Subject: self-driving cart for shopping in hill towns

We are a small firm that builds service vehicles to order, one town or shopkeepers' association at a time. Several old hill towns want an electric robot cart that takes shopping and medicines from shops and car parks to people's doors, alone or following someone. We expect to build 20 a year.

It must carry 30 kg and hold a 400 x 300 mm crate, 300 mm high, dry and locked. If the power fails, we must still get the medicines out. We need 6 km/h, lanes of 20 %, and four hours on a charge. The old paving stands up to 40 mm out of level under one wheel, and the cart will sometimes hit a kerb at full speed. It lives in rain and full sun.

Shop doors are 850 mm clear and the lanes where it turns round are 1.5 m wide. People should see over it, so 1 m high at most. Two people lift it into a van, so aim for 60 kg empty.

On wet stone it must stop within 1 m on any of these slopes. Its escort must be able to stop it from any side, and no single fault may defeat the stop (ISO 13849-1, category 3). Passers-by must see from all round whether it is driving, waiting or in trouble. One person must be able to push a dead cart away without it running off downhill.

Our charging docks have two sprung contacts, one above the other, 181 and 201 mm above the ground, on an arm that reaches up to 160 mm in under the cart's rear.

Each cart should cost us no more than 18,000 euros to build, with 25,000 euros for all tooling. We weld, fit and wire ourselves. Nearby suppliers do castings, circuit boards, gears, machining, plastics forming and moulding, sheet work, printing and coating.

---

**Steep lanes and loose stones**

I start with the slope. I allow 72 kg for the cart and 30 kg for the load, 102 kg in all. On 20 % the weight pulls back with 102 x 9.81 x 0.196 = 196 N, and rolling adds about 27 N. On four 240 mm wheels that is 223 x 0.12 / 4 = 6.7 N m each.

Two driven wheels and two castors would be cheaper. But the driven pair carries only about half the weight, so the slope asks them for a friction of 0.4 instead of 0.2, and I can't count on that on wet stone. Castors also drop into the joints. So all four wheels drive. Steered wheels would need linkages and room to swing inside a body that must pass a shop door, so the wheels stay parallel and the cart turns by driving its sides at different speeds. That scrubs the tyres. A wheel carries 250 N, and at a friction of 0.93 it slips at 250 x 0.93 x 0.12 = 28 N m, so a turn on the spot on the level can ask no more than that.

Four wheels on a stiff frame leave one in the air on bad paving. Four sprung wheels would cure it with many more parts. I let the front axle rock on one 20 mm pin, 5 degrees each way between rubber buffers. With the tyres 520 apart that gives 520 x tan 5° = 45 mm.

**Six to one inside the wheel**

The battery and the load want the middle of the cart, so each drive goes into its wheel. A gearless hub motor would need about six times the torque. At the same diameter that means roughly six times the 23 mm stack, 138 mm, and the tyre is only 124 wide. I use a bought frameless motor of 2.4 N m rated and 6.7 peak with one planetary stage: an 18-tooth sun, three planets of 45 on fixed pins, and a turning ring of 108. At 6 to 1 and 96 % the wheel gets 14 N m rated and 39 peak, against 6.7 and 28. At 800 motor rpm it runs 133 rpm, which is 6 km/h.

The rim turns on a thin four-point bearing inboard and a 6203 outboard. The tyre's middle lies almost midway between them, so they share a kerb's blow. The tyre is solid foam and can't go flat. A spring-applied brake of 2 N m on the rotor holds 12 N m at the wheel, so four hold 48 N m against the 24 N m of the loaded slope. Much stronger brakes could pitch the loaded cart forward.

Housings, brackets and caps are turned and milled from 6061. The sun shaft and planets are case-hardened. The ring gear is broached in steel bought at 30 HRC, so nothing distorts it afterwards.

**The kerb sizes the chassis**

I estimate 3.8 kN when one front wheel meets a kerb at 6 km/h. Beside the pivot boss it bends the rocker beam with 3.8 kN x 245 mm = 931 N m. A 40 mm square tube with 2 mm walls and rounded corners has 3,470 mm³, so it sees 268 MPa, and about 293 with the twist from a wheel centre 104 mm lower. Welded aluminium of that size would fail, so both beams are S355 steel.

The frame above is where the 60 kg counts, so it is welded from 6061 tube, with main rails of 40 x 30 x 5. A short box welded between the two pivot hangers makes one stiff piece of them. Even so, 3 mm walls would put about 110 MPa into the rails' welds, which bear about 110, and a cracked rail could let a wheel go on a steep lane. The 5 mm wall raises the section modulus from 3,220 to 4,490 mm³, so the welds see 110 x 3,220 / 4,490 = 79 MPa. That is a reserve of 1.4, and it costs 1.1 kg with the pivot's tubes, which have the same wall.

**Stacking it under one metre**

The 25.6 V, 40 Ah battery lies lowest, between the axles. Above it a folded sheet box holds the drivers, computer and controller, and the cargo tub stands over it on the frame's cross tubes. The tub is 516 x 384 at its rim and about 344 deep. It tapers to 480 x 348 at the floor, where the crate stands on the heads of the tub's four screws.

The fuse box, contactor and bus bar sit along the right of the deck, the controller and router along the left. The front wheels' cables have slack for the rocker.

**A shell without moulds**

Injection moulds for panels this size would swallow the tooling money, so the shell is shaped for cheap tools. The flanks curve one way only: they are laser-cut ASA, bent hot. Nose, tail, front and rear panels are vacuum-formed ASA, which stands the sun. The doubly curved corners between them, with their bonding wings, are printed nylon. Above the colour break that corner becomes an opal light cover over an LED strip, so an arch of coloured light runs from front to rear on each side and shows the cart's state. The flanks hang on elastic adhesive beads, because they grow more than their metal rails in the sun.

**Lid, stop and a dead cart**

The tinted polycarbonate canopy is both lid and sensor window. A plain hinge on the rear panel's front edge would press the lip behind it into the panel. So the pivots lie further back, under the panel, and two gooseneck arms reach round that edge and swing through 80 degrees. Gas struts lift it and a spring-locked bolt holds it. Without power, a wire from the bolt ends in a knob under the nose, behind a guard with two security screws.

The stop has two channels, each with its own contacts, cables, watchdog and transistors. One cuts the current to the contactor and to the brakes, which then spring shut. The other cuts the drivers' torque and the brakes' relay. A button in the rear recess serves the standing cart. The escort's radio button works from any side, and losing its signal also stops the cart.

To push a dead cart, a key cuts the drive and a hand grip opens the brakes from a reserve battery while its button is held. Four brakes draw 60 W from 38 Wh, which is enough for half an hour.

For the dock, two copper strips sit at 181 and 201 mm in a roofed nylon block that is open below, so no water stands in it. They are 96 long, to forgive a crooked approach.

**Building and mending it**

The deck slides in from the rear, then the recess wall closes it. The axles come up from below, then the battery. The deck's cover, tub and hinges follow. The bonded shell is lowered over the frame and bolted from below. The canopy is bonded to the blocks on its arms last, on shims that set its gaps. A wheel drive comes off with four bolts and two plugs.

**Against the brief**

- Load: met, as all 300 N on the middle of one cross tube gives 300 x 490 / 4 / 725 = 51 MPa, and its welds bear 110. Crate: met, with 480 x 348 of floor and 337 mm above the screws.
- 20 %: met by calculation, with 6.7 N m needed of 14 at each wheel. 6 km/h: to be tested, as there is no speed in reserve if the battery sags below 24 V. Downhill it is missed, as stopping allows only 5 km/h at 10 %, 4 at 15 %, 3 at 20 %; the buyer has yet to say if that will do.
- Four hours: to be tested. At an assumed mean of 190 W a 30 Ah battery would last 768 Wh / 190 W = 4.0 h when new, but only 3.2 h once it has aged to 80 %. The 40 Ah battery holds 1,024 Wh, which is 5.4 h when new and 819 Wh / 190 W = 4.3 h at 80 %. Steeper rounds with a mean above 205 W would still be too much for it when it is old, so the rounds must be measured before release.
- Paving: met, 45 mm for 40.
- Kerb: to be tested, because of the welds in the rails and at the pivot. The weld round the pivot boss, which takes the 931 N m, has to be worked out first.
- Door: met, 732 mm wide for 850. Turning: met, the corners sweep about 1.25 m of 1.5. Height: met, 903 mm of 1,000.
- Mass: missed. The parts add up to about 72 kg, of which the four drives are 26. That is the price of driving every wheel, and the thick rails and the battery add to it. I see no cheap way back to 60 kg, so before release I ask the buyer whether a ramp can replace the lift. Until then three people must lift it.
- Stopping: to be tested. I estimate 790 mm at worst, on 5 %. The rear wheels unload and skid, which is why the speed limits exist.
- Stop from any side: by radio, to be tested; the escort's transmitter is still to be chosen, and the cart drives alone only within its range. Rounds beyond it are missed until a longer link is worked out. Category 3: laid out for it, to be assessed.
- Lights: they show from all round; brightness in sun is to be tested. Single LEDs show as points through the cover.
- Rain, the heat of full sun, and the sensors' sight through the tinted visor: to be tested.
- Opening without power: met, as a 10 mm pull frees the bolt's 7 mm of overlap, with the key for the two security screws to hand.
- Pushing a dead cart: met straight ahead on the level, where rolling takes about 27 N. It can't run off, as letting go shuts the brakes, 48 N m against 24. Turning it by hand scrubs the tyres: sliding the rear pair from the tail takes 2 x 250 x 0.93 x 490 / 685 = 333 N, so for one person that is missed on dry paving, and to be tested on wet. Up the steepest lane it is missed too: a loaded one takes over 223 N, which is a job for two. The buyer wants one to manage, so unless he can always send a second person, a towing aid that also turns it has to be worked out before the cart goes into service.
- Dock: reach met, with the strips about 140 mm in, of 160. Their 11 mm height forgives only 5 mm, so the tyres' squash and wear have to be worked out, and the strips made taller if they exceed it. They are bare copper, so they stay dead until the battery finds a charger.
- Cost: not costed, so quotes must show before release whether a cart keeps to 18,000 euros and the tooling to 25,000. The bent flanks, formed panels, printed corners and stock tube serve it.

The model has no towing aid yet.

design.py (build123d, millimetres) builds the pieces and their assembly, and ends with product, the parts list, where each made piece names the folder of its shop programs. Its other words: bodies: what moves as one, the first standing still; joins: how the copies of a body hold; joints: a tree, each at 0 in the pose drawn; stops: copies that meet at the end of a range; loops: pins that close a linkage; couples: gears, screws, belts and cables; rolls: how it runs on the floor; cables: drawn only; order: each copy with the way it comes from, and how far; show: about six seconds of the product at work; along: threaded on before the wire is fixed; bends: pressed aside as the other moves; carries: the load of its use; yearly: how many are made in a year; spec: the ratings, loads, sizes and flows of such a product; drives: what moves each axis; tools: tool points with their payload. Part 1 of 5:

FILE: design.py
"""A four-wheeled shopping cart robot. The visor faces -x, the left side -y."""
import functools
import math
from bisect import bisect
from itertools import accumulate

from build123d import *


# ---------------------------------------------------------------- main sizes
WHEELBASE = 490
TYRE_D = 240
AXLE_X, AXLE_Z = WHEELBASE / 2, TYRE_D / 2
ROCKER_SWING = 5  # degrees each way
LID_SWING = 80

# ---------------------------------------------------------------- sizes of the body
WALL = 3  # all panels
BOND = 0.1  # glue line behind a panel
SEAM = 0.8  # gap between two panels
HALF_WIDTH, WAIST_Z = 366, 445  # the flank is two arcs that meet at its widest line
UPPER_R, LOWER_R = 1080, 1400  # the flanks are bent one way only
# The edge of the flank, from the chin over the top to the tail: x, z, then the rounded corner's
# width outward and its drop inward, and the crown of the middle panels over CROWN_SPAN.
ARCH = [
    (-372, 215, 38, 22, 22), (-428, 292, 38, 21, 22), (-463, 370, 39, 19, 23), (-478, 440, 40, 18, 24),
    (-480, 535, 40, 18, 22), (-471, 630, 39, 19, 19), (-458, 686, 38, 21, 16), (-439, 719, 37, 23, 14),
    (-402, 738, 36, 24, 12), (-330, 753, 35, 24, 11), (-230, 769, 35, 24, 10), (-50, 791, 35, 24, 10),
    (110, 801, 35, 24, 10), (190, 798, 35, 25, 10), (255, 777, 36, 28, 11), (308, 722, 37, 31, 12),
    (359, 598, 38, 30, 12), (389, 445, 39, 26, 12), (391, 320, 39, 24, 12), (372, 140, 39, 22, 12),
]
CROWN_SPAN = 350
CORNER_FULL = 0.6  # how far the corner follows the flank before it turns in
BREAK_Z, BREAK_RISE = 440, 11  # colour break, and its arch along the side
TAIL_BREAK_Z = 411
CHIN_Z, SKIRT_Z, LEG_Z = 250, 108, 184  # lower edges: nose, between the wheels, behind the rear wheels
# Lower edge of the black flank between chin and leg: x, z, corner radius.
WHEEL_ARCHES = [(-160, CHIN_Z, 50), (-72, SKIRT_Z + 6, 14), (84, SKIRT_Z, 14), (142, CHIN_Z, 55), (308, CHIN_Z, 45), (343, LEG_Z + 6, 6)]
NOTCH_HALF, NOTCH_Z, NOTCH_R = 224, 372, 32  # cut-away in the tail
SIDE_SENSORS, SIDE_SENSOR_Z = (-318, 322), 307
BEZEL_D, BEZEL_HOLE = 42, 36.4
SOCKET_X, SOCKET_Z, SOCKET_HOLE = 10, (310, 200), 48  # two flush caps in the left flank, for charging and for service
# The way that each middle panel leaves its forming tool, in degrees from +z toward +x.
FRONT_PULL, REAR_PULL, NOSE_PULL, TAIL_PULL = -31, 50, -110, 80
WINDOW_Z, WINDOW, PANE, PANE_R = 789, (254, 68), (180, 44), 14  # oblong in the rear panel
# The canopy's edge from the visor's foot to the rear lip: x, z, crown over CANOPY_SPAN.
CANOPY = [
    (-517, 590, 11), (-513, 640, 11), (-499, 722, 11), (-474, 801, 11), (-446, 848, 10), (-418, 871, 9), (-375, 884, 8),
    (-280, 894, 7), (-170, 896, 7), (-70, 890, 7), (30, 878, 7), (130, 861, 6), (270, 833, 5),
]
CANOPY_SPAN, CANOPY_HALF, CANOPY_LEAN, CANOPY_EDGE_R = 240, 249, 3, 10
VISOR_Z, CANOPY_END = 629, 222
OPENING_END = 205  # the rear panel runs on under the canopy's lip
OPENING_GAP, OPENING_R = 3, 8
SEAL_T, SEAL_W, SEAL_LIP, SEAL_WIPE, BULB_H = 3, 22, 0.7, 0.6, 13
WING = 20  # bonding wings of the light channels and corners
CHANNEL_JOINTS = (-335, 20, 285)  # x at which the printed light channels butt
CHANNEL_FLOOR, CHANNEL_WALL = 10, 2  # floor behind the middle panel's edge
LAND_TIP = 1.5  # the flat that blunts a rear channel's outer land, which is the steepest
LED_AT, LED_W, LED_T = 14, 6, 12  # a side-bend strip: it follows the arch across its 6 mm, at R 65 or more
TIE_HALF = 160  # strips behind the seams of the colour break
PANE_SEAT, WINDOW_SEAT = 5, 12  # depths of the pane's ledge and of the camera's web

# ---------------------------------------------------------------- fits and threads
SLIP, TIGHT, K5 = 0.04, 0.02, 0.006  # off a spigot; onto a pressed shaft; onto a ground bearing seat
CLEAR = {3: 3.4, 4: 4.5, 5: 5.5, 6: 6.6, 8: 9}
PITCH = {3: 0.5, 4: 0.7, 5: 0.8, 6: 1.0, 8: 1.25, 12: 1.75}
TAP_DRILL = {3: 2.5, 4: 3.3, 5: 4.2, 6: 5.0, 8: 6.8, 12: 10.2}
CLINCH = {3: (4.2, 6.3, 1.5), 4: (5.4, 7.9, 2), 5: (6.4, 8.7, 2), 6: (8.7, 11, 4)}  # hole, body, height

# ---------------------------------------------------------------- sizes of a wheel; along a hub, z runs outward from the bracket
HUB_Y = 184
TYRE_W, TYRE_MID, LUG_H, LUGS = 124, 76, 8, 12
TYRE_GLUE = 0.1  # over the whole barrel; the drive's peak torque shears this bond with 0.01 MPa
RIM_D, RIM_WALL, RIM_START, RIM_END, RIM_SPIGOT = 160, 2, 15, 137, 2
BARREL_Z = RIM_START + 3  # both of the barrel's joints have a liquid gasket and lie under the tyre
DISC_D, DISC_T = 177, 3
TIE_PCD, DISC_PCD, SMALL_PCD = 142, 86, 88  # the rings of screw heads on the disc
BRACKET_D, BRACKET_T = 124, 12
EAR_RISE, EAR_W, EAR_HOLES, EAR_WINDOW = 104, 80, 60, 44
PILOT_D, PILOT_H, HOUSING_PCD = 96, 3, 112
PILOT_RELIEF = 0.3  # the housing's spigot ends short of the pilot's floor, so that only its flange bears
CAP_D, CAP_DEPTH, CAP_FLANGE, CAP_FLOOR, CAP_HEAD_HOLE = 100, 38, 3, 4, 9
WAY_D, WAY_PCD, MOTOR_WAY, SIGNAL_WAY, PHASE_SPREAD = 10, 83, 30, 150, 4  # the two holes for the leads, and their angles
# A sealed circular connector: its thread in the cap (pitch 1.5) and that thread's length, its flange, its coupling thread (pitch 1), and its plug's body.
MOTOR_CONNECTOR, SIGNAL_CONNECTOR = (20, 10, 25, 16, 23), (16, 10, 20, 12, 19)
# A flat on each socket's thread lies in line with its key and against the flat of a D-shaped hole, so that the plug's arm points up.
SOCKET_FLAT, SOCKET_PLAY = 1.2, 0.1  # the flat's depth; play a side
THIN_NUTS = {12: (15, 3), 16: (19, 3), 20: (24, 3.5)}  # lock nuts of pitch 1.5: flats, height
MOTOR_SOCKET_R, SIGNAL_SOCKET_AT = 30, (-12, 0)
SOCKET_FACE, PLUG_REACH, PLUG_RISE, PLUG_ARM, VENT_AT, VENT_THREAD = 4, 8.5, 22, 29, (0, -32), 12
HUB_BOARD_D, HUB_BOARD_PCD, HUB_BOARD_GAP, BOARD_T = 56, 46, 8, 1.6
MAGNET, MAGNET_Z, HOLDER_D, HOLDER_STEM = (6, 2.5), -17.5, 10, (4, 5)  # 5 from the shaft's steel and 1.3 from the chip: 55 mT, where it takes 35 to 70
HUB_PLUGS = {"driver": (0, 15), "hall": (-13, 0), "brake": (-12, -13)}  # on the board; the driver's is entered from the side
LEAD_MOUTH, LEAD_LOOP, LEAD_RISE = 8, ((-14, -20), 14), 5  # the signal socket's leads: from their plug's middle to its mouth; centre and radius of their loop; height over the board
PHASE_LOOP, PHASE_RISES = ((45, 0), (45, -32), (26, -32)), (2.5, 5.3, 8.1)  # the phase leads' loop: radius and angle of its corners; each lead's height over the board
BRAKE_D, BRAKE_L, BRAKE_PCD, KEY_Z = 76, 37, 66, 9
STATOR_D, STACK, STATOR_Z, STATOR_BORE, ROTOR_BORE, COIL_H = 85, 23, 49, 63, 51, 5.5
JOURNAL_D, SEAL_Z, SEAL_WIDTH, RIM_BEARING_Z = 100, 12, 7, 26
FLANGE_T, TRACK_D, SLEEVE = 10, 105, (105.6, 12)  # the step behind the journal is the bearing's shoulder, and carries the seal's sleeve
RIM_CLIP_Z, RIM_CLIP_GROOVE = RIM_BEARING_Z + 8, (97.6, 1.35)
CLAMP_RING, CLAMP_PCD, CLAMP_NIP, CLAMP_THREAD = (112, 3), 124, 0.1, 8.5  # its bore and thickness; the outer ring stands proud of its seat by the nip
TAIL_BEARING_Z, SUN_BEARING_Z, CAP_BEARING_Z, FLOAT = -9.5, 80, 121, 0.5
# The sun bearing locates the rotor, and the rim bearing the wheel. The tail bearing slides in its bore, and the cap bearing on its stub.
WAVE_WASHER, TAIL_SEAT, TAIL_HOLE, STUB_D = (15.3, 18.6, 0.25, 1), 19 + TIGHT, 15, 17 - 2 * K5
TAIL_FLOOR, STUB_GROOVE_Z = TAIL_BEARING_Z - WAVE_WASHER[3], CAP_BEARING_Z + 12 + FLOAT
SHAFT_TAIL, TAIL_SHOULDER, SHAFT_SEAT, ROTOR_HUB_Z = TAIL_BEARING_Z - 0.5, TAIL_BEARING_Z + 6, 20, STATOR_Z - 4
SHAFT_COLLAR_Z, SHAFT_NECK_Z = ROTOR_HUB_Z + STACK + 6, SUN_BEARING_Z + 7.5
ROTOR_SEAT_D, ROTOR_KEY_Z = SHAFT_SEAT + 2 * TIGHT, (ROTOR_HUB_Z + SHAFT_COLLAR_Z) / 2
BRAKE_KEY, ROTOR_KEY = (3, 10, 3.2), (6, 14, 6.5)  # keys to DIN 6885: width, length, and the keyway's floor from the axis
ROTOR_KEYWAY = SHAFT_SEAT / 2 + 2.8
TIE_THREAD, DISC_THREAD, TIE_DRAW = 13.5, 10.5, 0.2
SUN_SEAT, CAP_SEAT, RIM_SEAT, NEEDLE_SEAT, PIN_SEAT = (d - TIGHT for d in (30, 40, 116, 12, 8))  # bores that are pressed into
MODULE, SUN, PLANET, PLANETS, BACKLASH = 0.8, 18, 45, 3, 0.04  # backlash for each gear
RING = SUN + 2 * PLANET
RATIO = RING / SUN
PLANET_PCD, PLANET_W, POST_PCD = MODULE * (SUN + PLANET), 10.8, 60
NOSE_Z, POST_H, CARRIER_D, CARRIER_T = 98, 12, 72, 5
CARRIER_Z = NOSE_Z + POST_H
PIN_Z, PLANET_PIN_L, PIN_ROOM, PIN_VENT = 86, 28, 0.2, 4
RING_D, RING_Z, RING_W, RING_PCD, RING_SCREW_Z = 108, 99, 12, 99, 132
HUB_CAP_Z, HUB_CAP_BOSS, HUB_CAP_ROOM = 133, 50, ((88, 121), (76, 133))
O_RING, O_RING_GROOVE = (152, 2), (2.7, 1.5)
MOTOR_RATED, MOTOR_PEAK, WHEEL_SPEED = 2.4, 6.7, 800  # N m at the motor; degrees a second for 6 km/h

# ---------------------------------------------------------------- sizes of the chassis
BEAM, BEAM_R, TUBE_WALL, TUBE_R, END_PLATE_T = 40, 4, 2, 3, 6
BEAM_Z, BEAM_HALF = AXLE_Z + EAR_RISE, HUB_Y - BRACKET_T - END_PLATE_T
PIVOT_D, BOSS_D, BOSS_L, BUSH_D, HANGER_T, HANGER_GAP = 20, 30, 64, 23, 8, 68
ACCESS_HOLE = 12  # through which a screw reaches a tube's far wall
LOOSE = {5: 7, 6: 10}  # holes that take up the tolerance of the welded frame and the bonded shell
SADDLE, SADDLE_HOLES, SADDLE_Y = (126, 36, 6), 100, 120  # a straight key reaches the brackets' upper bolts between the spacers
SADDLE_TOP = BEAM_Z + BEAM / 2 + SADDLE[2]
RAIL, RAIL_Y, RAIL_Z, BUFFER_Y = 30, 125, 279, 120
# A kerb that meets one front wheel at 6 km/h strikes it with 3.8 kN. The pivot box ties the two hangers into one, so that their side forces cancel in it.
# Each kN at the wheel then puts 21 MPa into the rails' welds and 15 into the pivot members', which bear 110 as welded, and 77 into the rocker beam, which bears 355.
RAIL_W, RAIL_WALL, RAIL_R = 40, 5, 4  # the tube of the rails and pivot members
PIVOT_BOX_W, PIVOT_BOX_Z, HANGER_HALF = 80, 268, 50
FRAME_TOP, FRAME_BOTTOM = RAIL_Z + RAIL / 2, RAIL_Z - RAIL / 2
FRONT_X, REAR_X = -385, 335
HOOP, HOOP_Y, HOOP_Z, HOOP_R = 20, 255, 740, 60
FRAME_HALF, MID_X = HOOP_Y + HOOP / 2, (FRONT_X + REAR_X) / 2
WAIST_RAIL_Z, FRONT_BAR_Z, REAR_BAR_Z = 385, 620, 520
BUFFER_D, BUFFER_H, SPACER_D = 20, 8.5, 14
SPACER_PLAY = 0.3  # between a spacer's sleeve and the rail's upper wall: more than the tube's height scatters
SHEET, THIN_SHEET = 2, 1.5
EDGE_BREAK = 0.3  # on the cut edges of large sheet pieces that a hand reaches
WAIST_TOP, RECESS_X = WAIST_RAIL_Z + HOOP / 2, REAR_X + RAIL / 2
DECK_X, DECK_HALF, DECK_TOP, DECK_STEP_X, DECK_BOLT_X = (-368, RECESS_X - 0.5), 220, 369, 90, -345
DECK_Z = FRAME_TOP + THIN_SHEET
COVER_T, COVER_GAP, COVER_HEM_Z, COVER_LIP = 0.8, 3, 366, 10
BATTERY, TRAY_Z, TRAY_BOLT_X, TRAY_WING, STRAP_W, STRAP_Y = (200, 300, 130), 110, 124, (120, 314), 40, 172
TRAY_WINDOW, WING_WINDOW = (130, 90), (76, 80, 240)  # in each wall; in each wing, and its y
TRAY_TOP, BATTERY_GAP, BATTERY_PAD = TRAY_Z + THIN_SHEET, 5, (40, 40, 7)  # the strap draws the battery down onto its sponge pads
BATTERY_Z = TRAY_TOP + BATTERY_GAP
STRAP_Z = BATTERY_Z + BATTERY[2]
PAD_Y, PAD_SCREW_X = 304, 30
OUTRIGGER_L, OUTRIGGER_PITCH, BELT_BOLT_Y = 82, 490, 336
BELT_L, BELT_WEB, BELT_Y = 680, 40, 359.5
BEAD, BEAD_Z = (3.4, 25), (402, 455)  # elastic; in the sun a flank outgrows its rail by 1.1 at each end, a third of the bead's thickness
TUB_X, TUB_HALF, TUB_RIM_Z, TUB_WALL, TUB_FLARE, TUB_DRAFT = (-360, 156), 192, 742, 2.5, 6, 3
TUB_FLANGE = 10, 44  # at the ends, and at the sides, where it reaches under the shoulders' seals
TUB_RAILS, TUB_BOLT_Y, TUB_HOLE, RIVET_NUT_HOLE = (-270, -100, 70), 130, 14, 9
TUB_Z = WAIST_TOP + COVER_T
RECESS_HALF, RECESS_Z, RECESS_DEPTH, RECESS_BOLT_Y = 221, (228, 412), 74, 170
SWITCHES, SWITCH_Z, SWITCH_HOLE = {"stop": -165, "isolator": 135, "release": 185}, 316, 22.3  # their y in the recess wall; they face out through the tail's cut-away
# The brake release's hand grip hangs in a clip under the recess's ceiling, behind the tail's edge. Its coiled lead reaches a person who stands upright.
GRIP, GRIP_AT, GRIP_BUTTON, GRIP_STROKE, CLIP_W, CLIP_FOOT = (26, 100), (RECESS_X + 45, 70), (14, 6), 3, 30, 3
GRIP_Z = RECESS_Z[1] - CLIP_FOOT - 2.5 - GRIP[0] / 2
GLAND, GLAND_AT, GRIP_LEAD, GRIP_COIL = 12, (-165, 380), 5, (10, 24, 5.2)  # the coil's radius, turns and pitch
REAR_CAMERA, REAR_CAMERA_Z = (200, 36, 28), 292
CHARGER, CHARGER_BOLT_Y = (38, 170, 76), 70
CHARGER_X, CHARGER_Z = AXLE_X + BEAM / 2, BEAM_Z + BEAM / 2 - CHARGER[2]
STRIP, STRIP_Z, STRIP_SCREW_Y = (96, 11, 3), (181, 201), 38
STRIP_BED, STRIP_WIRE, STRIP_WIRE_X, STRIP_WIRE_Y, WELL_D = (108, 44, 12), 3.5, CHARGER_X + 13, (-15, 15), 6  # the thick wall behind the strips, and their wires

# ---------------------------------------------------------------- sizes of the lid's hinges and latch
HINGE_X, HINGE_Z, PLATE_T = 245, 790, 8
PLATE_Y, PLATE_BOLTS = HOOP_Y - HOOP / 2, (570, 650)
ARM_Y, ARM_W, ARM_R, SPOKE_ANGLE, NECK_ANGLE = 213, 20, 80, 230, 160  # ARM_Y: the arm's outer face
ARM_SCREWS = ((70, 846), (120, 838))
STUD_SHANK, HINGE_BUSH_D, LID_TIE_D, LID_TIE_R, LID_TIE_THREAD = 21, 10, 16, 36, 15
STRUT_FOOT_X, STRUT_ARM, STRUT_EYE_T, STRUT_L, STRUT_STROKE = 225, 56, 6, 265, 100
STRUT_Y = (ARM_Y + PLATE_Y - PLATE_T) / 2
SHELF_X, SHELF_HALF, SHELF_BOLT_Y = (-513, -372), 180, (55, 165)
SHELF_SIDE, SHELF_NOTCH = 22, (12, 35, 3)  # height of its folded sides; length, width and radius of the notch in each front corner
SHELF_Z = FRONT_BAR_Z + HOOP / 2 + SHEET
LID_BAR_X, LID_BAR_Z, LID_BUFFERS = -495, SHELF_Z + BUFFER_H, ((-503, -130), (-503, 130))
STRIKER_SCREWS = ((-506, -14), (-506, 14))
LATCH_X, LATCH_STROKE, LATCH_GAP, STRIKER_SLOT = -480, 10, 1, 4
# The cable that opens the lid without power ends in a knob under the front member, with room for two fingers behind its head.
KNOB, KNOB_STEM, KNOB_Z, FERRULE_D, SHEATH_SEAT = (22, 8), (8, 50), 237, 5, 8
KNOB_HOLE, GUARD_W, GUARD_HALF, GUARD_BOLT_Y = KNOB_STEM[0] + 0.5, 26, 39, 54
BRIDGE_X, BRIDGE_HALF, BRIDGE_Z, BRIDGE_SCREWS = (-470, -400), 60, 720, (-460, -410)

# ---------------------------------------------------------------- the electrics' places and sizes
# A bought unit: its case (x, y, z), its two M4 holes (in a flange on the deck, tapped on the shelf), and its sockets on top.
UNITS = {
    "driver": ((90, 130, 26), (0, 71), {"right motor": (-33, 36), "right signal": (33, 36), "left motor": (33, -36), "left signal": (-33, -36), "plus": (0, 22), "minus": (0, 4), "can": (0, -30), "resistor": (0, 48)}),
    "computer": ((160, 130, 36), (86, 45), {"supply": (-66, -54), "can": (-22, -54), "router": (-44, -54), "front camera": (-66, 10), "scanner": (-66, -10), "inertial": (-66, -30), "low scanner": (-66, 30), "rear camera": (66, -10), "window camera": (66, -30), "service": (66, -54)}),
    "converter": ((74, 56, 24), (43, 0), {"in": (24, 0), "computer": (0, 14), "router": (-24, 0)}),
    "router": ((84, 70, 26), (48, 0), {"supply": (28, 0), "computer": (28, 22), "antenna": (-28, 22)}),
    "contactor": ((64, 48, 34), (38, 0), {"in": (20, 0), "front": (-20, -12), "rear": (-2, -12), "coil": (-10, 14)}),
    "fuse": ((76, 34, 22), (44, 0), {"in": (26, 0), "out": (-26, 0), "controller": (-6, 0)}),
    "bus": ((90, 26, 20), (51, 0), {"battery": (10, 0), "front": (-32, 0), "rear": (32, 0), "controller": (-11, 0)}),
    "resistor": ((140, 40, 20), (76, 0), {"leads": (-58, 0)}),
    "reserve": ((70, 152, 22), (0, 82), {"leads": (0, -56)}),
    "receiver": ((60, 90, 28), (0, 51), {"A": (16, -28), "B": (-16, -28), "antenna": (0, 28)}),
    "scanner": ((50, 50, 34), (0, 18), {}),
    "inertial": ((40, 44, 14), (0, 14), {"data": (10, 0)}),
    "latch": ((55, 38, 28), (18, 0), {"coil": (18, 0)}),
}
SOCKET_H, UNIT_FLANGE = 6, 2
POWER_ROW, SIGNAL_ROW = 160, -176
ON_DECK = {
    "front driver": (-AXLE_X, 0), "rear driver": (AXLE_X, 0), "computer": (0, 0), "converter": (-170, SIGNAL_ROW), "router": (-290, SIGNAL_ROW),
    "contactor": (72, POWER_ROW), "fuse": (180, POWER_ROW), "bus": (-34, POWER_ROW), "resistor": (-210, POWER_ROW), "reserve": (146, 0), "receiver": (-146, 0),
}
ON_SHELF = {"latch": (LATCH_X + 27.5, 0), "inertial": (-450, -125)}
SCANNER_AT, FRONT_CAMERA_X, ANTENNA_AT = (-425, 0), -460, (-455, 125)
CONTROLLER, CONTROLLER_R, CONTROLLER_AT, CONTROLLER_HOLES, STANDOFF_H = (340, 80), 3, (62, SIGNAL_ROW), (330, 70), 8
WHEELS = {"front left": (-AXLE_X, -1), "front right": (-AXLE_X, 1), "rear left": (AXLE_X, -1), "rear right": (AXLE_X, 1)}
PLUG_ROW = 30
INNER_PLUGS = {
    "front driver": -147, "computer": -130, "battery": -116, "rear driver": -98, "contactor": -76, "stop B": -20, "stop A": 66,
    **{f"{name} brake": 84 + 12 * k for k, name in enumerate(WHEELS)}, "stop release": 144,
}
OUTER_PLUGS = {
    "left step": -150, "right step": -137, "front left": -123, "front right": -108, "rear right": -93, "rear left": -78, "latch": -58, "left lights": -41, "right lights": -24,
    "converter": -6, "supply": 10, "radio B": 27, "radio A": 46, "release": 70, "grip": 104, "reserve": 144,
}
CONTROLLER_PLUGS = {name: (x, side * PLUG_ROW) for side, row in ((1, INNER_PLUGS), (-1, OUTER_PLUGS)) for name, x in row.items()}
BATTERY_PORTS, PORT_Z = {"plus": 75, "charge": 45, "data": -45, "minus": -75}, 95  # their x on the battery's right end, which a hand reaches from below
# Grommets: in the deck's floor for wheel, battery and charging cables, in its front wall, and in the shelf.
RISER, BATTERY_WAY_Y, CHARGE_WAY, NOSE_WAY_Y, SHELF_WAYS, GROMMET_HOLE = (26, 91), 201, (304, 70), 160, ((-410, -100), (-410, 100)), 20
# The step sensors meet the ground 1000 ahead of the front tyres, and see a kerb as they see a drop. On its brakes alone the loaded cart unloads its rear wheels,
# which skid: it brakes with 318 N on dry paving and 293 on wet, after 0.1 s of delay. The controller limits the speed by the slope that the inertial unit reads:
#   downhill to     0 %    5 %   10 %   15 %   20 %
#   km/h              6      6      5      4      3
#   stop, wet       650    790    730    685    665
STEP_SENSOR_Y, STEP_TILT, STEP_BEND_Z, STEP_TAB, STEP_BOLT_PITCH = 238, 17, 268, (20, 34), 18  # STEP_TAB: from the bend to the sensor, and to the tab's end
LOW_SCANNER_X, SCANNER_PLATE, SCANNER_BOLT_Y = -432, (90, 72, 3), 24
POWER_LANE, SIGNAL_LANE = 366, 352

# ---------------------------------------------------------------- helpers
UP = (Align.CENTER, Align.CENTER, Align.MIN)
DOWN = (Align.CENTER, Align.CENTER, Align.MAX)


def polar(radius, angle):
    return radius * math.cos(math.radians(angle)), radius * math.sin(math.radians(angle))


def circle_of(diameter, count, start=0):
    """Points evenly spaced on a pitch circle."""
    return [polar(diameter / 2, start + k * 360 / count) for k in range(count)]


def corners_of(length, width, x=0, y=0):
    return [(x + i * length / 2, y + j * width / 2) for i in (-1, 1) for j in (-1, 1)]


def spread(start, end, step):
    """Even values from start to end, about step apart."""
    count = max(round(abs(end - start) / step), 2)
    return [start + (end - start) * k / count for k in range(count + 1)]


def solve(function, low, high):
    """Where a function passes zero between low and high."""
    below = function(low) < 0
    for _ in range(32):
        middle = (low + high) / 2
        low, high = (middle, high) if (function(middle) < 0) == below else (low, middle)
    return middle


def smooth(rows):
    """A natural cubic spline through rows that begin with x, z: its length, and the row at any distance along it."""
    knots = [0, *accumulate(math.dist(a[:2], b[:2]) for a, b in zip(rows, rows[1:]))]
    steps = [b - a for a, b in zip(knots, knots[1:])]
    columns = []
    for values in zip(*rows):
        bends = [0.0] * len(rows)
        for _ in range(40):
            for k, (a, b) in enumerate(zip(steps, steps[1:]), 1):
                kink = (values[k + 1] - values[k]) / b - (values[k] - values[k - 1]) / a
                bends[k] = (6 * kink - a * bends[k - 1] - b * bends[k + 1]) / (2 * (a + b))
        columns.append((values, bends))

    def row(s):
        k = min(max(bisect(knots, s) - 1, 0), len(steps) - 1)
        t = (s - knots[k]) / steps[k]
        return [v[k] * (1 - t) + v[k + 1] * t + (m[k] * ((1 - t) ** 3 - 1 + t) + m[k + 1] * (t**3 - t)) * steps[k] ** 2 / 6 for v, m in columns]

    return knots[-1], row


def outward(row, s):
    """The outward normal of a side-view curve that runs from front to rear."""
    a, b = row(s - 0.5), row(s + 0.5)
    return Vector(a[1] - b[1], 0, b[0] - a[0]).normalized()


def closed(*runs):
    """A closed wire: each run of evenly spaced points is a spline (a line, if two), and lines close the gaps between runs."""
    runs, edges = [[Vector(p) for p in run] for run in runs], []
    for run, following in zip(runs, runs[1:] + runs[:1]):
        if len(run) > 1:
            edges.append(Edge.make_spline(run, parameters=list(range(len(run)))) if len(run) > 2 else Edge.make_line(*run))
        if (following[0] - run[-1]).length > 1e-4:
            edges.append(Edge.make_line(run[-1], following[0]))
    return Wire(edges)


def rounded_outline(points):
    """A face in XY through (x, y) or (x, y, corner radius)."""
    with BuildSketch() as sketch:
        Polygon(*[p[:2] for p in points], align=None)
        for x, y, radius in (p for p in points if len(p) > 2):
            fillet(sketch.vertices().sort_by_distance((x, y, 0))[0], radius)
    return sketch.face()


def heading(angle):
    """The direction that lies angle degrees from +z toward +x."""
    return Vector(math.sin(math.radians(angle)), 0, math.cos(math.radians(angle)))


def prism(way, *runs, radius=0):
    """All that lies inside an outline of runs of points, seen along way; radius rounds the ends of the first run."""
    way = Vector(way)
    flat = [[Vector(p) - way * (Vector(p).dot(way) + 1200) for p in run] for run in runs]
    face = Face(closed(*flat))
    if radius:
        face = face.fillet_2d(radius, [face.vertices().sort_by_distance(flat[0][k])[0] for k in (0, -1)])
    return Solid.extrude(face, way * 2400)


def mirrored(piece):
    with BuildPart() as other:
        add(piece)
        mirror(about=Plane.XZ, mode=Mode.REPLACE)
    return other.part


# ---------------------------------------------------------------- the skin
ARCH_LENGTH, arch = smooth(ARCH)
CANOPY_LENGTH, canopy = smooth(CANOPY)
CREST = solve(lambda s: arch(s)[0] - 110, ARCH_LENGTH / 3, ARCH_LENGTH * 2 / 3)


def flank_y(z, inset=0):
    radius = UPPER_R if z > WAIST_Z else LOWER_R
    return HALF_WIDTH - radius + math.sqrt((radius - inset) ** 2 - (z - WAIST_Z) ** 2)


def place(s, out, y):
    """The point at station s of the arch, out from the flank's edge, at y."""
    x, z = arch(s)[:2]
    return Vector(x, y, z) + outward(arch, s) * out


def on_flank(s, out, inset=0):
    return place(s, out, flank_y(place(s, out, 0).Z, inset))


def on_corner(s, out, inset=0):
    """The rounded corner between flank and middle panels; the light covers are part of it."""
    _, z, width, drop, _ = arch(s)
    lean = on_flank(s, 0.5).Y - on_flank(s, -0.5).Y
    knee_out, knee_y = CORNER_FULL * width, CORNER_FULL * width * lean

    def point(u):
        along_out, along_y = (1 - 2 * u) * knee_out + u * width, (1 - 2 * u) * knee_y - u * drop
        scale = inset / math.hypot(along_out, along_y)
        return 2 * u * (1 - u) * knee_out + u * u * width + along_y * scale, 2 * u * (1 - u) * knee_y - u * u * drop - along_out * scale

    return place(s, out, flank_y(z) + point(solve(lambda u: point(u)[0] - out, -0.3, 2))[1])


def middle_out(s, y, inset=0):
    _, z, width, drop, crown = arch(s)
    return width + crown * ((flank_y(z) - drop) ** 2 - y * y) / CROWN_SPAN**2 - inset


def on_middle(s, y, inset=0):
    """The crowned surface of nose, front, shoulders, rear and tail."""
    return place(s, middle_out(s, y, inset), y)


def middle_half(s):
    """Half the width of the middle panels, which end at the rim of the corners."""
    return on_corner(s, arch(s)[2], WALL).Y - SEAM


def station(z=None, x=None, rear=False, point=lambda s: place(s, 0, 0)):
    """The station at which point has that height (in front or at the rear) or that x (on top)."""
    if x is not None:
        return solve(lambda s: point(s).X - x, ARCH_LENGTH / 5, ARCH_LENGTH * 0.8)
    return solve(lambda s: point(s).Z - z, *((CREST, ARCH_LENGTH) if rear else (0, CREST)))


def middle_layer(start, end, outer, inner, half=375):
    """A layer of the middle surface between two stations and two insets."""
    def crown(s, inset):
        a, b = on_middle(s, -half, inset), on_middle(s, half, inset)
        return Edge.make_bezier(a, on_middle(s, 0, inset) * 2 - (a + b) / 2, b)

    def section(s):
        ends = [Edge.make_line(on_middle(s, y, outer), on_middle(s, y, inner)) for y in (-half, half)]
        return Wire([crown(s, outer), ends[1], crown(s, inner), ends[0]])

    return Solid.make_loft([section(s) for s in spread(start, end, 14)])


def edge_station(y=None, **level):
    """The station at which the inside of a middle panel reaches a level, at y or at its side edge."""
    return station(point=lambda s: on_middle(s, middle_half(s) if y is None else y, WALL), **level)


def across(start=None, end=None, **level):
    """Points on the inside of a middle panel along a level, from y = start to end, or from edge to edge."""
    half = middle_half(edge_station(**level))
    return [on_middle(edge_station(y, **level), y, WALL) for y in spread(-half if start is None else start, half if end is None else end, 60)]


def side_edge(start, end, side):
    return [on_middle(s, side * middle_half(s), WALL) for s in spread(start, end, 20)]


def canopy_half(z):
    return CANOPY_HALF - (z - VISOR_Z) * math.tan(math.radians(CANOPY_LEAN))


def on_canopy(s, y, inset=0):
    x, z, crown = canopy(s)
    return Vector(x, y, z) + outward(canopy, s) * (crown * (1 - (y / CANOPY_SPAN) ** 2) - inset)


@functools.cache
def canopy_body(inset, bottom=600, end=262):
    """The solid under the canopy's outside, less inset all round."""
    def section(y):
        edge = [on_canopy(s, y, inset) for s in spread(0, CANOPY_LENGTH, 30)]
        return closed(edge, [(edge[-1].X, y, 560), (edge[0].X, y, 560)])

    with BuildPart() as body:
        add(Solid.make_loft([section(y) for y in (-270, 0, 270)]))
        with BuildSketch(Plane.YZ.offset(end)):
            Polygon(*[(side * (canopy_half(z) - inset), z) for side, z in ((-1, bottom), (1, bottom), (1, 930), (-1, 930))], align=None)
        extrude(amount=-900, mode=Mode.INTERSECT)
        fillet(body.edges().sort_by(SortBy.LENGTH)[-2:], CANOPY_EDGE_R - inset)
    return body.part


FRONT_BREAK, REAR_BREAK = station(BREAK_Z), station(BREAK_Z, rear=True)
CHANNEL_ENDS = [FRONT_BREAK, *(station(x=x) for x in CHANNEL_JOINTS), REAR_BREAK]


def break_line(lift):
    """The colour break along the side, front to rear."""
    front, rear = (place(station(BREAK_Z + lift, rear=rear), -SEAM / 2, 0) for rear in (False, True))
    return [front, (front + rear) / 2 + Vector(0, 0, BREAK_RISE), rear]


def flank_edge(start, end):
    return [place(s, -SEAM / 2, 0) for s in spread(start, end, 14)]


# ---------------------------------------------------------------- shapes that many pieces share
def lathed(*corners):
    """A turned body about z, from the corners of its half section: (diameter, z) or (diameter, z, chamfer)."""
    with BuildPart() as body:
        with BuildSketch(Plane.XZ) as half:
            Polygon(*[(corner[0] / 2, corner[1]) for corner in corners], align=None)
            for d, z, size in (corner for corner in corners if len(corner) > 2):
                chamfer(half.vertices().sort_by_distance((d / 2, z, 0))[0], size)
        revolve(axis=Axis.Z)
    return body.part


def ring(bore, outside, start, end, edge=0):
    return lathed(*[(d, z, edge) if edge else (d, z) for d, z in ((bore, start), (outside, start), (outside, end), (bore, end))])


def at_level(points, z):
    return [(x, y, z) for x, y in points]


def blind_thread(d, depth):
    """A tapped hole below z = 0, drilled three pitches deeper."""
    drilled = depth + 3 * PITCH[d]
    return lathed((0, 0), (d, 0), (d, -depth), (TAP_DRILL[d], -depth), (TAP_DRILL[d], -drilled), (0, -drilled - 0.3 * TAP_DRILL[d]))


def tapped_rod(diameter, length, d, depth):
    with BuildPart() as rod:
        add(lathed((0, 0), (diameter, 0, 0.5), (diameter, length, 0.5), (0, length)))
        with Locations(Pos(0, 0, length), Rot(180, 0, 0)):
            add(blind_thread(d, depth), mode=Mode.SUBTRACT)
    return rod.part


def flank_points(teeth, inner, outer, thicker):
    """Radius and half angle of an involute tooth of 20 degrees, at its foot, middle and tip."""
    pitch, involute = MODULE * teeth / 2, lambda angle: math.tan(angle) - angle
    base = pitch * math.cos(math.radians(20))
    half = lambda r: math.degrees((math.pi * MODULE / 2 + thicker) / (2 * pitch) + involute(math.radians(20)) - involute(math.acos(min(base / r, 1))))
    foot = max(pitch - inner, base)
    return [(r, half(r)) for r in (foot, (foot + pitch + outer) / 2, pitch + outer)]


def gear_outline(teeth, inner=1.25 * MODULE, outer=MODULE, thicker=-BACKLASH):
    """A spur gear with a tooth on +x; inner and outer are the depths from the pitch circle."""
    flank, root, runs = flank_points(teeth, inner, outer, thicker), MODULE * teeth / 2 - inner, []
    for turn in (k * 360 / teeth for k in range(teeth)):
        rise, fall = [polar(r, turn - a) for r, a in flank], [polar(r, turn + a) for r, a in flank[::-1]]
        runs += [[polar(root, turn - flank[0][1])], rise, fall, [polar(root, turn + flank[0][1])]]
    return Face(closed(*runs))


def ring_teeth():
    """The corners of the ring gear's toothed hole."""
    # With 108 teeth the involute lies within 0.02 of a straight flank
    foot, _, tip = flank_points(RING, MODULE, 1.25 * MODULE, BACKLASH + 0.04)
    return [polar(r, k * 360 / RING + side * a) for k in range(RING) for side, (r, a) in ((-1, foot), (-1, tip), (1, tip), (1, foot))]


def folded(t, *points):
    """The section of a folded sheet. One face runs through points, the metal lies to its left, and the inside radius is t."""
    points = [Vector(p) for p in points]
    lefts = [Vector(0, 0, 1).cross(b - a).normalized() for a, b in zip(points, points[1:])]
    near, far = [], []
    for p, a, b in zip(points, lefts[:1] + lefts, lefts + lefts[-1:]):
        q, turn = p + (a + b) * t / (1 + a.dot(b)), a.cross(b).Z
        near.append((p.X, p.Y, 2 * t if turn > 0 else t) if turn else (p.X, p.Y))
        far.append((q.X, q.Y, t if turn > 0 else 2 * t) if turn else (q.X, q.Y))
    return rounded_outline(near + far[::-1])


def cut_edges(piece, t):
    """The edges of a sheet's outline and windows, on both of its faces; round holes are left out."""
    across = lambda edge: edge.geom_type == GeomType.LINE and math.isclose(edge.length, t, abs_tol=1e-3)
    return [edge for face in piece.faces() if any(map(across, face.edges())) for edge in face.edges() if not across(edge) and not edge.is_closed]


def box_section(size, corner=TUBE_R, width=None, wall=TUBE_WALL):
    width = width or size
    with BuildSketch() as section:
        RectangleRounded(width, size, corner)
        RectangleRounded(width - 2 * wall, size - 2 * wall, max(corner - wall, 1), mode=Mode.SUBTRACT)
    return section.face()


def box_tube(size, length, corner=TUBE_R, width=None, wall=TUBE_WALL):
    """Tube along y, about the origin; it is square unless its width is given."""
    with BuildPart() as tube:
        with BuildSketch(Plane.XZ):
            add(box_section(size, corner, width, wall))
        extrude(amount=length / 2, both=True)
    return tube.part


def facing(point, way):
    """A place whose z points along way."""
    return Plane(point, x_dir=(0, 1, 0) if abs(Vector(way).X) > 0.9 else (1, 0, 0), z_dir=way).location


# ---------------------------------------------------------------- standard parts
def screw(d, length, head):
    """A socket screw; head is the corners of its head's half section."""
    top = head[-1][1]
    with BuildPart() as part:
        add(lathed((0, -length), (d, -length, 0.12 * d), *head, (0, top)))
        with BuildSketch(Plane.XY.offset(top)):
            RegularPolygon(0.33 * d, 6, major_radius=False)
        extrude(amount=-0.42 * d, mode=Mode.SUBTRACT)
    return part.part


def cap_screw(d, length):
    head = {3: 5.5, 4: 7, 5: 8.5, 6: 10, 8: 13}[d]
    return screw(d, length, [(d, 0), (head, 0), (head, d, 0.1 * d)])


def button_screw(d, length):
    head, high = {3: 5.7, 4: 7.6, 5: 9.5, 6: 10.5, 8: 14}[d], 0.55 * d
    return screw(d, length, [(d, 0), (head, 0), (head, 0.15 * high), (0.88 * head, 0.45 * high), (0.68 * head, 0.78 * high), (0.46 * head, high)])


def countersunk_screw(d, length):
    return screw(d, length, [(d, -0.62 * d), (2.24 * d, 0)])


def lock_nut(d):
    flats, body, high = {8: (13, 6.8, 9.2), 12: (18, 10.8, 14.4)}[d]
    with BuildPart() as nut:
        with BuildSketch():
            RegularPolygon(flats / 2, 6, major_radius=False)
        extrude(amount=body)
        add(lathed((0, body), (0.94 * flats, body), (0.8 * flats, high), (0, high)))
        Hole(d / 2)
    return nut.part


def washer(d):
    bore, outside, thick = {6: (6.4, 17, 3), 8: (8.4, 16, 1.6), 12: (13, 35, 5)}[d]
    return ring(bore, outside, 0, thick)


def clinch_nut(d):
    hole, body, high = CLINCH[d]
    return lathed((d, -0.9), (hole, -0.9), (hole, 0), (body, 0), (body, high), (d, high))


def insert(d, length):
    return ring(d, d + 1, -length, 0)


def e_clip(groove, outside, thick):
    with BuildPart() as clip:
        with BuildSketch():
            Circle(outside / 2)
            Circle(groove / 2, mode=Mode.SUBTRACT)
            Rectangle(outside, 0.82 * groove, align=(Align.MIN, Align.CENTER), mode=Mode.SUBTRACT)
        extrude(amount=thick)
    return clip.part


def circlip(inner, outer, thick, gap):
    with BuildPart() as clip:
        add(ring(inner, outer, 0, thick))
        Box(gap, outer, 2 * thick, align=(Align.CENTER, Align.MAX, Align.CENTER), mode=Mode.SUBTRACT)
    return clip.part


BEARINGS = {"698": (8, 11.5, 19, 6), "6903": (17, 21.2, 30, 7), "6203": (17, 24.4, 40, 12), "rim": (JOURNAL_D, 108, 116, 8)}  # bore, split, outside, width


def inner_ring(name):
    bore, split, _, width = BEARINGS[name]
    return ring(bore, split, 0, width, 0.3)


def outer_ring(name):
    _, split, outside, width = BEARINGS[name]
    return ring(split + 0.1, outside, 0, width, 0.3)


def flanged_bush(bore, outside, length, flange, thick):
    return lathed((bore + 0.06, thick - length), (outside, thick - length, 0.4), (outside, 0), (flange, 0), (flange, thick), (bore + 0.06, thick))


def grommet(panel):
    # A membrane grommet's skin is pierced by its cables, and is left out
    bore, lip, barb = 0.75 * GROMMET_HOLE, 1.28 * GROMMET_HOLE, GROMMET_HOLE + 2
    return lathed((bore, 2), (lip, 2, 0.8), (lip, 0), (GROMMET_HOLE, 0), (GROMMET_HOLE, -panel), (barb, -panel), (barb, -panel - 0.8), (GROMMET_HOLE - 1, -panel - 3), (bore, -panel - 3))


def make_wave_washer():
    """At its working height; free, it stands 0.9 higher."""
    bore, outside, thick, high = WAVE_WASHER
    edge = lambda d: Edge.make_spline([(*polar(d / 2, a), (high - thick) * math.cos(math.radians(1.5 * a)) ** 2) for a in range(0, 360, 10)], periodic=True)
    with BuildPart() as spring:
        extrude(Face.make_surface_from_curves(edge(bore), edge(outside)), amount=thick, dir=(0, 0, 1))
    return spring.part


def hub_socket(thread, tail, flange, coupling, body):
    """An O-ring in its flange seals it; the flat on its thread faces +y."""
    floor = SOCKET_FACE - PLUG_REACH - 0.5
    with BuildPart() as socket:
        add(lathed((0, -tail), (thread, -tail, 0.8), (thread, 0), (flange, 0), (flange, SOCKET_FACE, 0.4), (coupling, SOCKET_FACE), (coupling, floor), (0, floor)))
        with Locations((0, thread / 2 - SOCKET_FLAT)):
            Box(thread, thread, tail, align=(Align.CENTER, Align.MIN, Align.MAX), mode=Mode.SUBTRACT)
    return socket.part


def thin_nut(d):
    flats, high = THIN_NUTS[d]
    with BuildPart() as nut:
        with BuildSketch():
            RegularPolygon(flats / 2, 6, major_radius=False)
            Circle(d / 2, mode=Mode.SUBTRACT)
        extrude(amount=high)
    return nut.part


def make_cable_gland():
    with BuildPart() as gland:
        add(lathed((6.5, -8), (GLAND, -8, 0.8), (GLAND, 5.5), (16.7, 5.5), (16.7, 16), (GLAND, 22), (6.5, 22)))
        with BuildSketch():
            RegularPolygon(7.5, 6, major_radius=False)
            Circle(GLAND / 2, mode=Mode.SUBTRACT)
        extrude(amount=3.5)
    return gland.part


def hub_plug(thread, tail, flange, coupling, body):
    """A keyed, angled plug as it sits in its socket; the cable leaves along +y."""
    tip, neck, top = SOCKET_FACE - PLUG_REACH, SOCKET_FACE + 5.5, PLUG_RISE + body / 2
    with BuildPart() as plug:
        add(lathed((0, tip), (coupling, tip, 0.4), (coupling, SOCKET_FACE), (body + 1, SOCKET_FACE), (body + 1, neck), (body, neck), (body, top, 3), (0, top)))
        with Locations(facing((0, 0, PLUG_RISE), (0, 1, 0))):
            Cylinder(body / 2 - 3.5, PLUG_ARM, align=UP)
    return plug.part


def make_hub_vent():
    with BuildPart() as vent:
        add(lathed((0, -6), (VENT_THREAD, -6, 0.8), (VENT_THREAD, 0), (15, 0), (15, 7, 1), (0, 7)))
        with BuildSketch():
            RegularPolygon(8, 6, major_radius=False)
        extrude(amount=4)
    return vent.part


def make_buffer():
    return lathed((0, 0), (BUFFER_D, 0), (16.8, -BUFFER_H), (0, -BUFFER_H))


def make_rivet_nut():
    # Its small head and the bulge that setting raises behind the wall are left out
    return lathed((7.2, 0), (RIVET_NUT_HOLE, 0), (RIVET_NUT_HOLE, -11.5, 0.4), (6, -11.5), (6, -5), (7.2, -5))


def make_tube_plug():
    with BuildPart() as plug:
        with BuildSketch():
            RectangleRounded(RAIL, RAIL, TUBE_R)
        extrude(amount=3)
        chamfer(plug.edges().group_by(Axis.Z)[-1], 1.5)
        with BuildSketch():
            RectangleRounded(RAIL - 2 * TUBE_WALL, RAIL - 2 * TUBE_WALL, TUBE_R - TUBE_WALL)
            Rectangle(RAIL - 8, RAIL - 8, mode=Mode.SUBTRACT)
        extrude(amount=-12)
    return plug.part

# ---------------------------------------------------------------- body panels
def flank_sheet(radius, outline, holes=()):
    """A sheet bent to the right flank's arc, with square-cut edges; holes are (x, z, diameter)."""
    axis = Plane((-600, HALF_WIDTH - radius, WAIST_Z), x_dir=(0, -1, 0), z_dir=(1, 0, 0))
    drum = Solid.make_cylinder(radius, 1200, axis).faces().filter_by(GeomType.CYLINDER)[0]
    face = drum.intersect(outline & Solid.make_box(1400, 200, 1000, Plane((-700, 250, 0)))).faces()[0]
    with BuildPart() as sheet:
        thicken(face, amount=-WALL)
        for x, z, diameter in holes:
            with Locations(flank_spot(x, z)):
                Cylinder(diameter / 2, 4 * WALL, mode=Mode.SUBTRACT)
    return sheet.part


def flank_spot(x, z, side=1):
    """A place on the black flank, with z pointing out of it."""
    return Plane((x, side * flank_y(z), z), x_dir=(1, 0, 0), z_dir=(0, side * (flank_y(z) - HALF_WIDTH + LOWER_R), z - WAIST_Z)).location


@functools.cache
def make_right_side_panel():
    ends = [station(BREAK_Z + SEAM / 2, rear=rear) for rear in (False, True)]
    return flank_sheet(UPPER_R, prism((0, 1, 0), flank_edge(*ends), break_line(SEAM / 2)[::-1]))


def make_left_side_panel():
    return mirrored(make_right_side_panel())


def skirt_outline():
    """The black flank seen from the side."""
    ends = [station(BREAK_Z - SEAM / 2, rear=rear) for rear in (False, True)]
    whole = prism((0, 1, 0), flank_edge(5, ends[0]), break_line(-SEAM / 2), flank_edge(ends[1], ARCH_LENGTH - 5), [(200, 0, 50), (-200, 0, 50)])
    return whole - below_skirt()


def below_skirt():
    edge = rounded_outline([(-600, CHIN_Z), *WHEEL_ARCHES, (480, LEG_Z - 12), (480, 0), (-600, 0)])
    return Solid.extrude(Plane.XZ.offset(-500) * edge, (0, -1000, 0))


SENSOR_HOLES = [(x, SIDE_SENSOR_Z, BEZEL_HOLE) for x in SIDE_SENSORS]


def make_right_skirt():
    return flank_sheet(LOWER_R, skirt_outline(), SENSOR_HOLES)

def make_left_skirt():
    return mirrored(flank_sheet(LOWER_R, skirt_outline(), SENSOR_HOLES + [(SOCKET_X, z, SOCKET_HOLE) for z in SOCKET_Z]))


def middle_panel(pull, first, last):
    """A middle panel from one level to another, trimmed along its pull."""
    start, end = edge_station(**first), edge_station(**last)
    with BuildPart() as panel:
        add(middle_layer(start - 20, end + 20, 0, WALL))
        add(prism(heading(pull), across(**first), side_edge(start, end, 1), across(**last)[::-1], side_edge(end, start, -1)), mode=Mode.INTERSECT)
    return panel.part


def opening_half(s):
    return canopy_half(on_middle(s, CANOPY_HALF).Z - 40) + OPENING_GAP


def make_front_panel():
    """The front, with the two shoulders that run back beside the canopy."""
    foot = dict(z=VISOR_Z - OPENING_GAP - WALL)
    start, end = edge_station(CANOPY_HALF, **foot), edge_station(x=OPENING_END + 30)
    sides = [[on_middle(s, side * opening_half(s), WALL) for s in spread(start, end, 30)] for side in (1, -1)]
    sill = [sides[1][0], *across(-CANOPY_HALF, CANOPY_HALF, **foot)[1:-1], sides[0][0]]
    with BuildPart() as panel:
        add(middle_panel(FRONT_PULL, dict(z=BREAK_Z - 1), dict(x=OPENING_END - SEAM)))
        add(prism(heading(FRONT_PULL), sill, sides[0], sides[1][::-1], radius=OPENING_R), mode=Mode.SUBTRACT)
    return panel.part


WINDOW_AT = station(WINDOW_Z, rear=True, point=lambda s: on_middle(s, 0))
WINDOW_PLANE = Plane(on_middle(WINDOW_AT, 0), x_dir=(0, 1, 0), z_dir=heading(REAR_PULL))
WINDOW_SEAT_PLANE = Plane(on_middle(WINDOW_AT, 0, WINDOW_SEAT), x_dir=(0, 1, 0), z_dir=outward(arch, WINDOW_AT))
PANE_PLANE = WINDOW_SEAT_PLANE.offset(WINDOW_SEAT - PANE_SEAT)


def oblong(size, grow=0):
    with BuildPart() as bar:
        with BuildSketch(WINDOW_PLANE):
            SlotOverall(size[0] + 2 * grow, size[1] + 2 * grow)
        extrude(amount=40, both=True)
    return bar.part


def window_layer(outer, inner):
    return middle_layer(WINDOW_AT - 56, WINDOW_AT + 56, outer, inner, 160)


def make_rear_panel():
    with BuildPart() as panel:
        add(middle_panel(REAR_PULL, dict(x=OPENING_END), dict(z=TAIL_BREAK_Z - 1, rear=True)))
        add(oblong(WINDOW), mode=Mode.SUBTRACT)
    return panel.part


def make_window_frame():
    """Flush in the rear panel, with a flange that is bonded behind it and a ledge for the pane."""
    with BuildPart() as frame:
        add(window_layer(0, WALL + 1) & oblong(WINDOW, -SEAM / 2))
        add(window_layer(WALL + BOND, 2 * WALL) & oblong(WINDOW, 8))
        for grow, start, depth, mode in ((4, -2.5, 4, Mode.ADD), (SEAM, 0, 10, Mode.SUBTRACT), (-5, -5, 6, Mode.SUBTRACT)):  # ledge, rebate, opening
            with BuildSketch(PANE_PLANE.offset(start)):
                RectangleRounded(PANE[0] + 2 * grow, PANE[1] + 2 * grow, PANE_R + grow)
            extrude(amount=depth, mode=mode)
        with BuildSketch(WINDOW_SEAT_PLANE):  # web that carries the camera
            Rectangle(36, WINDOW[1] + 8)
            Circle(7.5, mode=Mode.SUBTRACT)
        extrude(amount=WALL)
        with BuildSketch(WINDOW_SEAT_PLANE), GridLocations(0, WINDOW[1] + 5, 1, 2):
            Rectangle(36, WALL)
        add(extrude(amount=WINDOW_SEAT + 6, mode=Mode.PRIVATE) - window_layer(-20, 1.5 * WALL))
    return frame.part


def make_window_pane():
    # The pane is flat
    with BuildPart() as pane:
        with BuildSketch():
            RectangleRounded(*PANE, PANE_R)
        extrude(amount=WALL)
    return pane.part


def make_nose():
    return middle_panel(NOSE_PULL, dict(z=CHIN_Z + 2), dict(z=BREAK_Z - 1 - SEAM))


def make_tail():
    with BuildPart() as tail:
        add(middle_panel(TAIL_PULL, dict(z=TAIL_BREAK_Z - 1 - SEAM, rear=True), dict(z=LEG_Z - 4, rear=True)))
        with BuildSketch(Plane.YZ.offset(440)):
            with Locations((0, NOTCH_Z)):
                RectangleRounded(2 * NOTCH_HALF, 300, NOTCH_R, align=(Align.CENTER, Align.MAX))
        extrude(amount=40, both=True, dir=heading(TAIL_PULL), mode=Mode.SUBTRACT)
    return tail.part


def corner_run(s, start, end, inset):
    return [on_corner(s, start + (end - start) * k / 6, inset) for k in range(7)]


def cover_end(grow=0):
    """What lies below the light cover's rounded rear end."""
    x = place(REAR_BREAK, 0, 0).X
    edge = rounded_outline([(x - 4, BREAK_Z + 8), (x + 4 - grow, TAIL_BREAK_Z - grow, 24), (x + 70, TAIL_BREAK_Z - grow), (x + 70, 340), (x - 30, 340), (x - 30, BREAK_Z + 8)])
    return Solid.extrude(Plane.XZ.offset(-400) * edge, (0, -100, 0))


@functools.cache
def make_right_light_cover():
    def section(s):
        width = arch(s)[2]
        return closed(corner_run(s, SEAM / 2, width, 0), corner_run(s, width, SEAM / 2, WALL))

    with BuildPart() as cover:
        add(Solid.make_loft([section(s) for s in spread(FRONT_BREAK + SEAM / 2, REAR_BREAK + 45, 22)]))
        add(cover_end(), mode=Mode.SUBTRACT)
    return cover.part


def make_left_light_cover():
    return mirrored(make_right_light_cover())


def wings(s):
    """Where a corner or light channel lies behind the flank and behind the middle panel."""
    glue, back, y = WALL + BOND, 2 * WALL, middle_half(s)
    flank = [on_flank(s, 0, back), on_flank(s, -WING, back), on_flank(s, -WING, glue), on_flank(s, 0, glue)]
    middle = [on_middle(s, y, glue), on_middle(s, y - WING, glue), on_middle(s, y - WING, back), on_middle(s, y, back)]
    return flank, middle


def corner_post(start, end):
    """The black corner under a light cover, with wings behind skirt and nose or tail."""
    def section(s):
        width, (flank, middle) = arch(s)[2], wings(s)
        rim = [place(s, width, middle_half(s) + SEAM), place(s, middle_out(s, middle_half(s), WALL + BOND), middle_half(s) + SEAM)]
        inside = corner_run(s, middle_out(s, middle_half(s), 2 * WALL) - 3, 3, 2 * WALL + 0.5)
        return closed(corner_run(s, 0, width, 0), *([p] for p in rim + middle[1:]), inside, *([p] for p in flank))

    return Solid.make_loft([section(s) for s in spread(start, end, 14)])


@functools.cache
def make_right_front_corner():
    # The black lower body is bonded from nose, tail, skirts and four corners, with a seam beside each corner
    with BuildPart() as corner:
        add(corner_post(10, FRONT_BREAK))
        add(below_skirt(), mode=Mode.SUBTRACT)
    return corner.part


@functools.cache
def make_right_rear_corner():
    def section(s):
        width = arch(s)[2]
        return closed(corner_run(s, -1, width + 1, WALL + BOND), [place(s, width + 1, 380), place(s, -1, 380)])

    with BuildPart() as corner:
        add(corner_post(REAR_BREAK, ARCH_LENGTH - 10))
        add(below_skirt(), mode=Mode.SUBTRACT)
        add(Solid.make_loft([section(s) for s in spread(REAR_BREAK - 5, REAR_BREAK + 45, 10)]) - cover_end(SEAM / 2), mode=Mode.SUBTRACT)  # bed of the light cover's end
    return corner.part


def make_left_front_corner():
    return mirrored(make_right_front_corner())


def make_left_rear_corner():
    return mirrored(make_right_rear_corner())


HEM_START, HEM_END = (station(point=lambda s: on_middle(s, CANOPY_SPAN), **level) for level in (dict(z=VISOR_Z - 20), dict(x=CANOPY_END + 15)))


def hem_depth(s):
    """The lower edge of the canopy's sides lies under the shoulders, and over the rear panel at its end."""
    t = (s - HEM_START) / (HEM_END - HEM_START)
    return 8 + 12 * max(1 - t / 0.15, 0) ** 2 - 10 * math.sin(math.pi / 2 * min(max((t - 0.8) / 0.15, 0), 1)) ** 2


def make_canopy():
    hem = [on_middle(s, CANOPY_SPAN, hem_depth(s)) for s in spread(HEM_START, HEM_END, 22)]
    with BuildPart() as lid:
        add(canopy_body(0))
        add(canopy_body(WALL, 595, 266), mode=Mode.SUBTRACT)
        add(prism((0, 1, 0), hem, [(hem[-1].X, 0, 550), (hem[0].X, 0, 550)]), mode=Mode.SUBTRACT)
        with Locations((CANOPY_END, 0, VISOR_Z)):
            Box(900, 600, 400, align=(Align.MAX, Align.CENTER, Align.MIN), mode=Mode.INTERSECT)
    return lid.part


@functools.cache
def make_right_shoulder_seal():
    """Its foot is stuck on the shoulder, and its thin lip wipes the canopy's side."""
    start, end = (station(point=lambda s: on_middle(s, CANOPY_SPAN), **level) for level in (dict(z=VISOR_Z + 30), dict(x=OPENING_END - 4)))

    def section(s):
        edge, dip = opening_half(s), hem_depth(s) * 0.5 - 2.5
        tip = canopy_half(on_middle(s, CANOPY_SPAN, dip).Z) - SEAL_WIPE
        back = edge - OPENING_GAP + SEAL_W * min(0.3 + 2 * (s - start) / (end - start), 1)
        corners = ((edge, -BOND), (back, -BOND), (back - 2, -SEAL_T), (edge, -SEAL_T), (edge - 1, dip / 6 - BOND - SEAL_LIP), (tip, dip - SEAL_LIP), (tip, dip))
        return closed(*([on_middle(s, y, inset)] for y, inset in corners))

    with BuildPart() as seal:
        add(Solid.make_loft([section(s) for s in spread(start, end, 14)]))
    return seal.part


def make_left_shoulder_seal():
    return mirrored(make_right_shoulder_seal())


def make_rear_seal():
    """A hollow bulb across the rear panel, drawn as the canopy's lip squeezes it, by a fifth."""
    start, end = (edge_station(0, x=OPENING_END + x) for x in (3, 13))
    with BuildPart() as seal:
        add(middle_layer(start, end, -BULB_H, -BOND, CANOPY_SPAN - 10) & canopy_body(WALL - 0.2))
        add(middle_layer(start + 1, end - 1, -BULB_H, -1.3, CANOPY_SPAN) & canopy_body(WALL + 1), mode=Mode.SUBTRACT)
    return seal.part


def channel_floor(s):
    return middle_half(s) - CHANNEL_FLOOR


@functools.cache
def light_channel(k, flat=0):
    """A trough for the light strip. Its wings join the flank to the middle panels, and its lands carry the cover."""
    def section(s):
        (flank, middle), floor, land = wings(s), channel_floor(s), WALL + BOND
        rim = middle_out(s, middle_half(s), land)
        tip = on_corner(s, rim - 5 + flat, land + 0.4)
        edge = [place(s, rim - 5, tip.Y), tip] if flat else [tip]
        points = [
            *flank[1:], on_corner(s, 5, land), place(s, 5, floor), place(s, rim - 5, floor), *edge, on_corner(s, rim, land + 0.2), *middle[:3],
            place(s, rim - WALL, floor - CHANNEL_WALL), place(s, 5 - CHANNEL_WALL, floor - CHANNEL_WALL), on_flank(s, 5 - CHANNEL_WALL, 2 * WALL),
        ]
        return closed(*([p] for p in points))

    with BuildPart() as channel:
        add(Solid.make_loft([section(s) for s in spread(CHANNEL_ENDS[k] + SEAM / 2, CHANNEL_ENDS[k + 1] - SEAM / 2, 14)]))
    return channel.part


def make_right_front_channel():
    return light_channel(0)


def make_left_front_channel():
    return mirrored(light_channel(0))


def make_right_shoulder_channel():
    return light_channel(1)


def make_left_shoulder_channel():
    return mirrored(light_channel(1))


def make_right_crest_channel():
    return light_channel(2)


def make_left_crest_channel():
    return mirrored(light_channel(2))


def make_right_rear_channel():
    return light_channel(3, LAND_TIP)


def make_left_rear_channel():
    return mirrored(light_channel(3, LAND_TIP))


LED_START = FRONT_BREAK + 4
